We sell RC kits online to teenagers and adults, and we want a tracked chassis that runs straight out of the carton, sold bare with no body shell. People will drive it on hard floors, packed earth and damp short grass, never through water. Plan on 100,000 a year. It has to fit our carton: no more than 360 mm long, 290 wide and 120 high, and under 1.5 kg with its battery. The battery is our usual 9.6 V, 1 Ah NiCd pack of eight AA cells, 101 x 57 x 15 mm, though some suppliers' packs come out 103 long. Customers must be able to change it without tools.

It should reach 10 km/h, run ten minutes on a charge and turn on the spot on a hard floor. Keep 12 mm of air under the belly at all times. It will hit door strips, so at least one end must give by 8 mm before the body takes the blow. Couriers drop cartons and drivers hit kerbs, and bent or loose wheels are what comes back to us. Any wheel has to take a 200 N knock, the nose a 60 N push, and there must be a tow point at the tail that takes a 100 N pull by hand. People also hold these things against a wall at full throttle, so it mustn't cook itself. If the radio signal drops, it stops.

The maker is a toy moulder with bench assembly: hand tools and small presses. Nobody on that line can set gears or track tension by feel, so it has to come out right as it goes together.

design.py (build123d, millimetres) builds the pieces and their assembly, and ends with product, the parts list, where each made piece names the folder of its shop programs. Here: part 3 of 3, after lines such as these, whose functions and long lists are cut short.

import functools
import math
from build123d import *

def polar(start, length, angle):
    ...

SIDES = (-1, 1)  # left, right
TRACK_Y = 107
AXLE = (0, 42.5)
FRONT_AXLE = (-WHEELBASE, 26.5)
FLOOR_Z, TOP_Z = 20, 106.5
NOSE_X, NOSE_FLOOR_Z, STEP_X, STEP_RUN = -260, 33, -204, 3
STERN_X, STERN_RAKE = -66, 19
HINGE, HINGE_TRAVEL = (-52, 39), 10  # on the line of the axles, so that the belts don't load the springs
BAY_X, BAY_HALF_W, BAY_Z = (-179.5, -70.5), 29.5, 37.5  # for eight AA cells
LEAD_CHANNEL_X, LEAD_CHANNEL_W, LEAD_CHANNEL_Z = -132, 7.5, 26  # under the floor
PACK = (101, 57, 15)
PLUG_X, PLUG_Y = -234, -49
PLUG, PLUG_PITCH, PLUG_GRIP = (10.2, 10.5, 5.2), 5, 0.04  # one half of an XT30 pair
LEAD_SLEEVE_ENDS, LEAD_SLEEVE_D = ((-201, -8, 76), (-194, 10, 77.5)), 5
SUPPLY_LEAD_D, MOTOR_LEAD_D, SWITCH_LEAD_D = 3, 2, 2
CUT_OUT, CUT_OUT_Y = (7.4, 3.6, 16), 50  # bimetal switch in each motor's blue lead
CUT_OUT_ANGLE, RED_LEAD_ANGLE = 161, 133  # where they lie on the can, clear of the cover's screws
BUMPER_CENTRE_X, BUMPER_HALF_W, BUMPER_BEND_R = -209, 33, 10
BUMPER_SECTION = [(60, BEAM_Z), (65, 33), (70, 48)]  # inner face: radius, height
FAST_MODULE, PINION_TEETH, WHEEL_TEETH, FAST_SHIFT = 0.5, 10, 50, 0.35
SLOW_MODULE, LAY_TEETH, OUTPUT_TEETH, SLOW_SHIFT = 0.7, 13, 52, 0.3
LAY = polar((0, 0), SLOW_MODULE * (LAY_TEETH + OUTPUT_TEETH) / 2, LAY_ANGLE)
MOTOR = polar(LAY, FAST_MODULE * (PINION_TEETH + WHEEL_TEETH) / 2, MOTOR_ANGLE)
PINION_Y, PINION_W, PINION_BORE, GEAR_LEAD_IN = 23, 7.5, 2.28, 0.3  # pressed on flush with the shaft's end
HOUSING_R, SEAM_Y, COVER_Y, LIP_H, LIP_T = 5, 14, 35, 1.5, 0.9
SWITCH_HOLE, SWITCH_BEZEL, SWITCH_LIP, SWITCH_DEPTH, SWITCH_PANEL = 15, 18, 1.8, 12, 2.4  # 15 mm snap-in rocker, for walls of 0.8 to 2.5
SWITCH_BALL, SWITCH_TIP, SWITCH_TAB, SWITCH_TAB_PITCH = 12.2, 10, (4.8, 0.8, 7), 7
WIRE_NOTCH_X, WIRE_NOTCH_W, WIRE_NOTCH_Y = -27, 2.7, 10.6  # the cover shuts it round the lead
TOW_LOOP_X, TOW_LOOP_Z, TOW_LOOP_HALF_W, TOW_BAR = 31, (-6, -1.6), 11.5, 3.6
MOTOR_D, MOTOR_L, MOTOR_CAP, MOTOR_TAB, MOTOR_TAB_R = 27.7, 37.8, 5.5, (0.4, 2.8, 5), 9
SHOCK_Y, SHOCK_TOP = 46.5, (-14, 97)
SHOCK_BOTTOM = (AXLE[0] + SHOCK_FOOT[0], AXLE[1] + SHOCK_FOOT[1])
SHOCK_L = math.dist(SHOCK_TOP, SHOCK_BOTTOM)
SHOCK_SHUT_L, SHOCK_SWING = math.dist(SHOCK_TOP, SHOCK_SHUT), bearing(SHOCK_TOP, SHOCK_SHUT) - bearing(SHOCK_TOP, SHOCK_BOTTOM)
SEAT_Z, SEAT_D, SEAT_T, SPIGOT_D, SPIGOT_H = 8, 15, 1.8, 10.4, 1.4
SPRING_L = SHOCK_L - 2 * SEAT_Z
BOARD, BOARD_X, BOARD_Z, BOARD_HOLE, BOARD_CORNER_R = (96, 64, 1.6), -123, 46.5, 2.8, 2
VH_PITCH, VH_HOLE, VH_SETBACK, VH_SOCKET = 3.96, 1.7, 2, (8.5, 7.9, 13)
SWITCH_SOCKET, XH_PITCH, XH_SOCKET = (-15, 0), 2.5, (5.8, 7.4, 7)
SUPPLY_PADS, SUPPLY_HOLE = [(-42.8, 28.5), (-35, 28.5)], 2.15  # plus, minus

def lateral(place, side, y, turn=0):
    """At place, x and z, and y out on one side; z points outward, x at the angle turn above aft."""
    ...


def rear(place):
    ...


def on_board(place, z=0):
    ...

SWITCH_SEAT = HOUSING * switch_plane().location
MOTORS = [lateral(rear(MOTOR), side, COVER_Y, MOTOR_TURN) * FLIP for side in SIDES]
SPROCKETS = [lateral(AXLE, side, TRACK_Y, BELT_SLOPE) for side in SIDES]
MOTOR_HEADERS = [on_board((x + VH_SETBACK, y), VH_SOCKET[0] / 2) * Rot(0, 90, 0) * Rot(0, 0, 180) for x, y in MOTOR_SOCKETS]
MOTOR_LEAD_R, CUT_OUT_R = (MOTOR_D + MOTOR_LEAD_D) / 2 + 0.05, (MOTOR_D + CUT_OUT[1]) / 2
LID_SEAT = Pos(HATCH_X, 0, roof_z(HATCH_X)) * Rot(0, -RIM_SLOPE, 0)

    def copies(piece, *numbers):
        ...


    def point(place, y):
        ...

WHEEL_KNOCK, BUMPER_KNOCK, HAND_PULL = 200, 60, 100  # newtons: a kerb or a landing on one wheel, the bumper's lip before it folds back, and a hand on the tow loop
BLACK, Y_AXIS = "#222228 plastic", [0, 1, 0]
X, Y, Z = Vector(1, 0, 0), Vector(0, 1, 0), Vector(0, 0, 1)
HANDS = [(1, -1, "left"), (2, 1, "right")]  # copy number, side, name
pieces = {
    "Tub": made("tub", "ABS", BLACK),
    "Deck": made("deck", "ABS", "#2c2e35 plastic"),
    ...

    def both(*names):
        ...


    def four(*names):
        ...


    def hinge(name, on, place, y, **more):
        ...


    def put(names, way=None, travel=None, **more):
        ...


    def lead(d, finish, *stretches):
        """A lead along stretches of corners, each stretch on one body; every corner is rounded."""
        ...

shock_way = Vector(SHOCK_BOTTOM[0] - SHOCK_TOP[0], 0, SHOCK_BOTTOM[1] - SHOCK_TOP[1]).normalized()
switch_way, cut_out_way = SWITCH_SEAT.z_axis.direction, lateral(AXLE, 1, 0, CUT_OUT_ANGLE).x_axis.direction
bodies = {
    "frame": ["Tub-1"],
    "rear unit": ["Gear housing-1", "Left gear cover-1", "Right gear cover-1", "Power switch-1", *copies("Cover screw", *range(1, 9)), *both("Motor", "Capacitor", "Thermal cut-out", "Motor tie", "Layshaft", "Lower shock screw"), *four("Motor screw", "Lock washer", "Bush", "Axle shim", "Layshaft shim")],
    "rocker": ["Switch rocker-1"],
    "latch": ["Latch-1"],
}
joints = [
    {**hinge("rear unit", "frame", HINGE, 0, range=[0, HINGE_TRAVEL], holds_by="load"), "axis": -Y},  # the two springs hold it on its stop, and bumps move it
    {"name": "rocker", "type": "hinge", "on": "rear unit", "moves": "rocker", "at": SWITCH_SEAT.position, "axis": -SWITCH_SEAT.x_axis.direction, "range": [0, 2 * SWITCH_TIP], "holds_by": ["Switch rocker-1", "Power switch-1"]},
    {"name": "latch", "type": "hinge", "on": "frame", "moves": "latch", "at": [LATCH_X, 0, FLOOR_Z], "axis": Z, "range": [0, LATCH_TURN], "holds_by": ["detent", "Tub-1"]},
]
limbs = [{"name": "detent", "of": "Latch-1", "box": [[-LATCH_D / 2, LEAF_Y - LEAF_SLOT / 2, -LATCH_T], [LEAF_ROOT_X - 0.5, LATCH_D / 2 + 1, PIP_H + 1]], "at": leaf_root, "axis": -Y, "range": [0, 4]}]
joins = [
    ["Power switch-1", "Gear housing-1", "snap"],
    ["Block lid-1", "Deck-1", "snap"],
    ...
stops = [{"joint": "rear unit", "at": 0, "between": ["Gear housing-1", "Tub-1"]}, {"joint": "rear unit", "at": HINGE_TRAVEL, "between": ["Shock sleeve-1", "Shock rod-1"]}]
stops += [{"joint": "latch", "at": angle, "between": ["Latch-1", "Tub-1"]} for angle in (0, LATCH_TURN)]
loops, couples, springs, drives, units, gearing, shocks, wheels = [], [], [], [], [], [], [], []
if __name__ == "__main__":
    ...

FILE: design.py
    for n, side, hand in HANDS:
        out, inner, outer, cover = side * Y, 2 * n - 1, 2 * n, f"{hand.title()} gear cover-1"
        bodies |= {
            f"{hand} sprocket": [f"{name}-{n}" for name in ("Half axle", "Output gear", "Cross pin", "Hex drive", "Sprocket inner half", "Sprocket outer half", "Wheel washer", "Wheel nut")],
            f"{hand} double gear": [f"Double gear-{n}"],
            f"{hand} rotor": [f"Motor shaft-{n}", f"Pinion-{n}"],
            f"{hand} idler": [f"Idler outer half-{n}", f"Idler inner half-{n}", *copies("Idler bush", inner, outer)],
            f"{hand} sleeve": [f"Shock sleeve-{n}", f"Upper shock screw-{n}"],
            f"{hand} rod": [f"Shock rod-{n}"],
        }
        joints += [
            hinge(f"{hand} sprocket", "rear unit", AXLE, side * TRACK_Y),
            hinge(f"{hand} double gear", "rear unit", rear(LAY), side * PINION_Y),
            hinge(f"{hand} rotor", "rear unit", rear(MOTOR), side * COVER_Y),
            hinge(f"{hand} idler", "frame", FRONT_AXLE, side * TRACK_Y),
            hinge(f"{hand} sleeve", "frame", SHOCK_TOP, side * SHOCK_Y, range=[-SHOCK_SWING, 0]),
            {"name": f"{hand} rod", "type": "slide", "on": f"{hand} sleeve", "moves": f"{hand} rod", "at": point(SHOCK_TOP, side * SHOCK_Y), "axis": -shock_way, "range": [0, SHOCK_L - SHOCK_SHUT_L]},
        ]
        joins += [
            [f"Pinion-{n}", f"Motor shaft-{n}", "press"],
            [f"Output gear-{n}", f"Half axle-{n}", "press"],  # on its hexagon, up to the collar
            [f"Bush-{inner}", "Gear housing-1", "press"],
            [f"Bush-{outer}", cover, "press"],
            [f"Capacitor-{n}", f"Motor-{n}", "solder"],
            *[[f"Motor tie-{n}", f"{name}-{n}", "tie"] for name in ("Motor", "Thermal cut-out")],
            [f"Idler outer half-{n}", f"Idler inner half-{n}", "glue"],  # solvent cement
            [f"Idler bush-{inner}", f"Idler inner half-{n}", "press"],
            [f"Idler bush-{outer}", f"Idler outer half-{n}", "press"],
            [f"Axle cap-{n}", "Front axle-1", "press"],  # its sprung teeth bite
            *[[f"{kind}-side transistor-{k}", "Control board-1", "solder"] for kind in ("High", "Low") for k in (inner, outer)],
            [f"Motor socket-{n}", "Control board-1", "solder"],
            [f"Motor plug-{n}", f"Motor socket-{n}", "press"],  # a latch holds it, and a hand unplugs it
        ]
        loops.append({"between": [f"{hand} rod", "rear unit"], "at": point(SHOCK_BOTTOM, side * SHOCK_Y), "axis": Y_AXIS})
        couples += [
            {"follows": f"{hand} double gear", "drive": f"{hand} sprocket", "ratio": -OUTPUT_TEETH / LAY_TEETH, "between": [f"Double gear-{n}", f"Output gear-{n}"]},
            {"follows": f"{hand} rotor", "drive": f"{hand} double gear", "ratio": -WHEEL_TEETH / PINION_TEETH, "between": [f"Pinion-{n}", f"Double gear-{n}"]},
            {"follows": f"{hand} idler", "drive": f"{hand} sprocket", "between": [f"Idler outer half-{n}", f"Sprocket outer half-{n}"], "belt": f"Belt-{n}"},
        ]
        top_coil = Vector(*point(SHOCK_TOP, side * SHOCK_Y)) + SEAT_Z * shock_way
        springs.append({"copy": f"Spring-{n}", "from": [f"{hand} sleeve", top_coil], "to": [f"{hand} rod", top_coil + SPRING_L * shock_way]})
        drives.append({"joint": f"{hand} sprocket", "by": [f"Motor-{n}", f"Motor shaft-{n}"], "rated": 0.17, "peak": 0.75, "speed": 4500})  # 11 mN m at the motor, and 47 stalled on this pack, through 20 to 1 at 80%
        units += [
            {"group": f"{hand} motor", "steps": [put([f"Motor-{n}", f"Motor shaft-{n}"]), put(f"Pinion-{n}", -out, 12), put(f"Capacitor-{n}", out, 10), put(f"Thermal cut-out-{n}", cut_out_way, 10), put(f"Motor tie-{n}", in_place="tied")]},
            {"group": f"{hand} cover", "steps": [put(cover), put(f"Bush-{outer}", out, 10), put(f"@{hand} motor", out, 20), *[put(copies(name, inner, outer), -out, 30) for name in ("Lock washer", "Motor screw")]]},
            {"group": f"{hand} axle", "steps": [put(f"Half axle-{n}"), put(f"Output gear-{n}", out, 115)]},
            {"group": f"{hand} shock", "steps": [put(f"Shock sleeve-{n}"), put(f"Spring-{n}", shock_way, 30), put(f"Shock rod-{n}", shock_way, 40)]},
            {"group": f"{hand} idler", "steps": [put(f"Idler inner half-{n}"), put(f"Idler outer half-{n}", out, 10), put(f"Idler bush-{inner}", -out, 15), put(f"Idler bush-{outer}", out, 15)]},
        ]
        gearing += [
            put([f"Bush-{inner}", f"Layshaft-{n}"], out, 15),
            put([f"Axle shim-{inner}", f"Layshaft shim-{inner}"], out, 25),
            put(f"@{hand} axle", out, 30),
            put(f"Double gear-{n}", out, 25),
            put([f"Axle shim-{outer}", f"Layshaft shim-{outer}"], out, 100),
            put(f"@{hand} cover", out, 115),
            put(copies("Cover screw", *range(4 * n - 3, 4 * n + 1)), out, 35),
        ]
        shocks += [put(f"@{hand} shock", shock_way.cross(Y), 30), put([f"Upper shock screw-{n}", f"Lower shock screw-{n}"], out, 15)]
        wheels += [
            put(f"Idler washer-{inner}", out, 35),
            put(f"@{hand} idler", out, 40),
            put(f"Idler washer-{outer}", out, 12),
            put(f"Axle cap-{n}", out, 12),
            put(f"Cross pin-{n}", SPROCKETS[n - 1].x_axis.direction, 12),
            *[put(f"{name}-{n}", out, 45) for name in ("Hex drive", "Sprocket inner half", "Sprocket outer half", "Wheel washer", "Wheel nut")],
            put(f"Belt-{n}", in_place="wound"),  # it is endless: laid on the sprocket and stretched over the idler
        ]
    door_swing = {"at": [BAY_X[1], 0, FLOOR_Z], "axis": -Y, "angle": 35}
    order = [
        *units,
        {"group": "rear unit", "steps": [put("Gear housing-1"), put(["Power switch-1", "Switch rocker-1"], switch_way, 25), *gearing]},
        {"group": "board", "steps": [put("Control board-1"), put([*four("High-side transistor", "Low-side transistor"), *both("Motor socket"), "Switch socket-1"], Z, 15)]},
        {"group": "supply plug", "steps": [put("Supply socket-1"), put("Battery plug-1", -Y, 8)]},
        put("Tub-1"),
        put("Front beam-1", -Z, 25),
        put(both("Beam screw"), -Z, 25),
        put("Bumper-1", -Z, 30),
        put(both("Bumper screw"), -Z, 25),
        put("@board", Z, 60),
        put(four("Board screw"), Z, 60),
        put("Supply tie-1", in_place="tied"),
        put("@rear unit", X, 70),  # with its leads and their plugs
        put("Hinge pin-1", -Y, 90),
        put("E-clip-1", -lateral(HINGE, 1, 0, 90 - STERN_RAKE).x_axis.direction, 8),
        put(both("Motor plug"), path=[[11.5, 0, 0], [0, 0, 60]]),
        put("Deck-1", Z, 60),  # the motor and supply leads lie in notches of its edge
        put(four("Deck screw"), Z, 15),
        put("Switch plug-1", Z, 45),  # through the hatch; its leads drop into the window
        put("Block lid-1", LID_SEAT.z_axis.direction, 20),
        put("Lead sleeve-1", in_place="threaded"),
        *shocks,
        put("Front axle-1", -Y, 235),
        *wheels,
        put("Foam pad-1", path=[[4, 0, 0], [0, 0, -25]]),
        put("Battery pack-1", -Z, 25),
        put("@supply plug", Z, 12),
        put("Battery door-1", turn=door_swing, path=[[-3, 0, -2.6], [0, 0, -20]]),
        *[put(name, -Z, 15) for name in ("Latch-1", "Latch screw-1")],
    ]

    # Supply: the 9.6 V pack gives 5 A running and 15 A with both motors stalled. Its 1.5 mm2 leads reach the board through the XT30 plug;
    #   there an 11 A resettable fuse and the main transistor feed the motor rail, and a regulator gives 3.3 V, 0.1 A to radio and decoder.
    # Motors: each has a full bridge of four 35 A transistors, cooled by the board's copper. The decoder works every gate by itself, through
    #   a driver for each half bridge, with dead time, and lets the motors coast when the signal is lost. A 3 A resettable fuse trips on a stall.
    #   A 10 A VH plug and a red and a blue lead of 0.75 mm2 reach the motor, the blue one through a cut-out on the can that opens at 75 C,
    #   before the cover softens; 2.6 A running, 10 A at most. No brakes, encoders or fans.
    # Stop: the tail switch pulls the main transistor's gate against 2.2 kohm, by two soldered white leads and an XH plug; off, it cuts both drives and the radio.
    RED, BLUE, WHITE = "#e03048 rubber", "#3a3c9c rubber", "#dcdcf0 rubber"
    board_top, plug_z = BOARD_Z + BOARD[2], NOSE_FLOOR_Z + PLUG[2] / 2
    sleeve_start, sleeve_end = (Vector(*end) for end in LEAD_SLEEVE_ENDS)
    sleeve_way = (sleeve_end - sleeve_start).normalized()
    over_nose = [
        [(-214, -31, 69), sleeve_start - 4 * sleeve_way, sleeve_end + 16 * sleeve_way, (-166, 32, 82)],
        [(-219, -30, 67), (-207, -11, 74), (-191, 30, 77), (-158, 37, 82)],
    ]
    cables = []
    for (pad_x, pad_y), way, finish, crossing in zip(SUPPLY_PADS, (1, -1), (RED, "black rubber"), over_nose):
        x, pad_x, socket_y = PLUG_X + way * PLUG_PITCH / 2, BOARD_X + pad_x, PLUG_Y + PLUG[1]
        cables.append(lead(SUPPLY_LEAD_D, finish, ("frame", [(x, socket_y, plug_z), (x, socket_y + 10.5, plug_z), *crossing, (pad_x, pad_y, 63), (pad_x, pad_y, board_top)])))
        beside = way * (SUPPLY_LEAD_D / 2 + 0.25)
        out_x, turn_y = LEAD_CHANNEL_X - beside, -74 + 1.2 * beside
        along_side = [(out_x, -PACK[1] / 2, 23.5), (out_x, -53 + beside, 23.5), (-186, -58 + beside, 22), (-212, turn_y, plug_z), (x, turn_y, plug_z)]
        cables.append(lead(SUPPLY_LEAD_D, "black rubber", ("frame", [*along_side, (x, PLUG_Y - PLUG[1], plug_z)])))
    for side, header, motor_place in zip(SIDES, MOTOR_HEADERS, MOTORS):
        on_cut_out, on_can = polar(rear(MOTOR), CUT_OUT_R, CUT_OUT_ANGLE), polar(rear(MOTOR), MOTOR_LEAD_R, RED_LEAD_ANGLE)
        plus, minus = ((motor_place * Pos(way * (MOTOR_TAB_R + 0.2), 0, -MOTOR_L - MOTOR_TAB[2] + 0.5)).position for way in (1, -1))
        to_cut_out = [point(on_cut_out, side * y) for y in (43, CUT_OUT_Y)]
        along_can = [*[point(on_can, side * y) for y in (44, 77.3)], plus]
        for way, finish, on_motor in ((1, RED, along_can), (-1, BLUE, to_cut_out)):
            x, y, z = (header * Pos(0, side * way * VH_PITCH / 2, VH_SOCKET[2] + 3)).position
            over_stern = [(x, y, z), (-61, y, z), (-47, y, 99 + way), (-35 + 3 * way, side * 29, 97)]
            cables.append(lead(MOTOR_LEAD_D, finish, ("frame", over_stern), ("rear unit", on_motor)))
        cables.append(lead(MOTOR_LEAD_D, BLUE, ("rear unit", [*[point(on_cut_out, side * y) for y in (CUT_OUT_Y + CUT_OUT[2], 79.5)], minus])))
    for side, over_deck in zip(SIDES, ([(-121, -9, 80.5), (-86, -4, 90), (-58, -8, 96)], [(-121, 13, 80.5), (-86, -1, 90), (-58, -5, 96)])):
        x, y, z = (on_board(SWITCH_SOCKET, XH_SOCKET[2] + 3) * Pos(0, side * XH_PITCH / 2)).position
        notch_y = side * (WIRE_NOTCH_Y + SEAM_Y - LIP_H) / 2
        terminal = (SWITCH_SEAT * Pos(-side * SWITCH_TAB[0] / 2, side * SWITCH_TAB_PITCH / 2, 1 - SWITCH_DEPTH - SWITCH_TAB[2])).position
        inside = [(WIRE_NOTCH_X, notch_y, 84), (WIRE_NOTCH_X, notch_y, 60), (-13, side * 4, 51.5), terminal]
        cables.append(lead(SWITCH_LEAD_D, WHITE, ("frame", [(x, y, z), (x, y, z + 10), *over_deck, (WIRE_NOTCH_X - 3, notch_y, 98)]), ("rear unit", inside)))

    product = {
        "name": "Radio-controlled tracked chassis",
        "yearly": 100000,
        "pieces": pieces,
        "bodies": bodies,
        "joints": joints,
        "joins": joins,
        "stops": stops,
        "limbs": limbs,
        "followers": [{"joint": "detent", "between": ["detent", "Tub-1"], "toward": -1}],
        "loops": loops,
        "couples": couples,
        "springs": springs,
        "bends": [[f"Belt-{n}", f"Sprocket {half} half-{n}"] for n, _, _ in HANDS for half in ("inner", "outer")],
        "drives": drives,
        "cables": cables,
        "order": order,
        "show": [
            {"move": {"rocker": 2 * SWITCH_TIP}, "seconds": 0.5},
            {"move": {"left sprocket": -720, "right sprocket": -720}, "seconds": 2, "steady": True},
            {"move": {"rear unit": HINGE_TRAVEL / 2}, "seconds": 0.7},
            {"move": {"rear unit": 0}, "seconds": 0.7},
            {"move": {"left sprocket": -360, "right sprocket": -1080}, "seconds": 2, "steady": True},
        ],
        "spec": {
            "grams": 1340,  # an estimate, with the pack and without a body shell
            "volts": 9.6,
            "loads": [
                {"on": "Bumper-1", "newtons": BUMPER_KNOCK, "way": X, "at": [BUMPER_CENTRE_X - BUMPER_SECTION[-1][0] - 1, 0, BUMPER_SECTION[-1][1] - 3]},
                {"on": "Idler outer half-1", "newtons": WHEEL_KNOCK, "way": Z, "at": point(FRONT_AXLE, -TRACK_Y)},
                {"on": "Sprocket outer half-1", "newtons": WHEEL_KNOCK, "way": Z, "at": point(AXLE, -TRACK_Y)},
                {"on": "Gear housing-1", "newtons": HAND_PULL, "way": X, "at": point(rear((TOW_LOOP_X - TOW_BAR / 2, sum(TOW_LOOP_Z) / 2)), 0)},
            ],
        },
    }
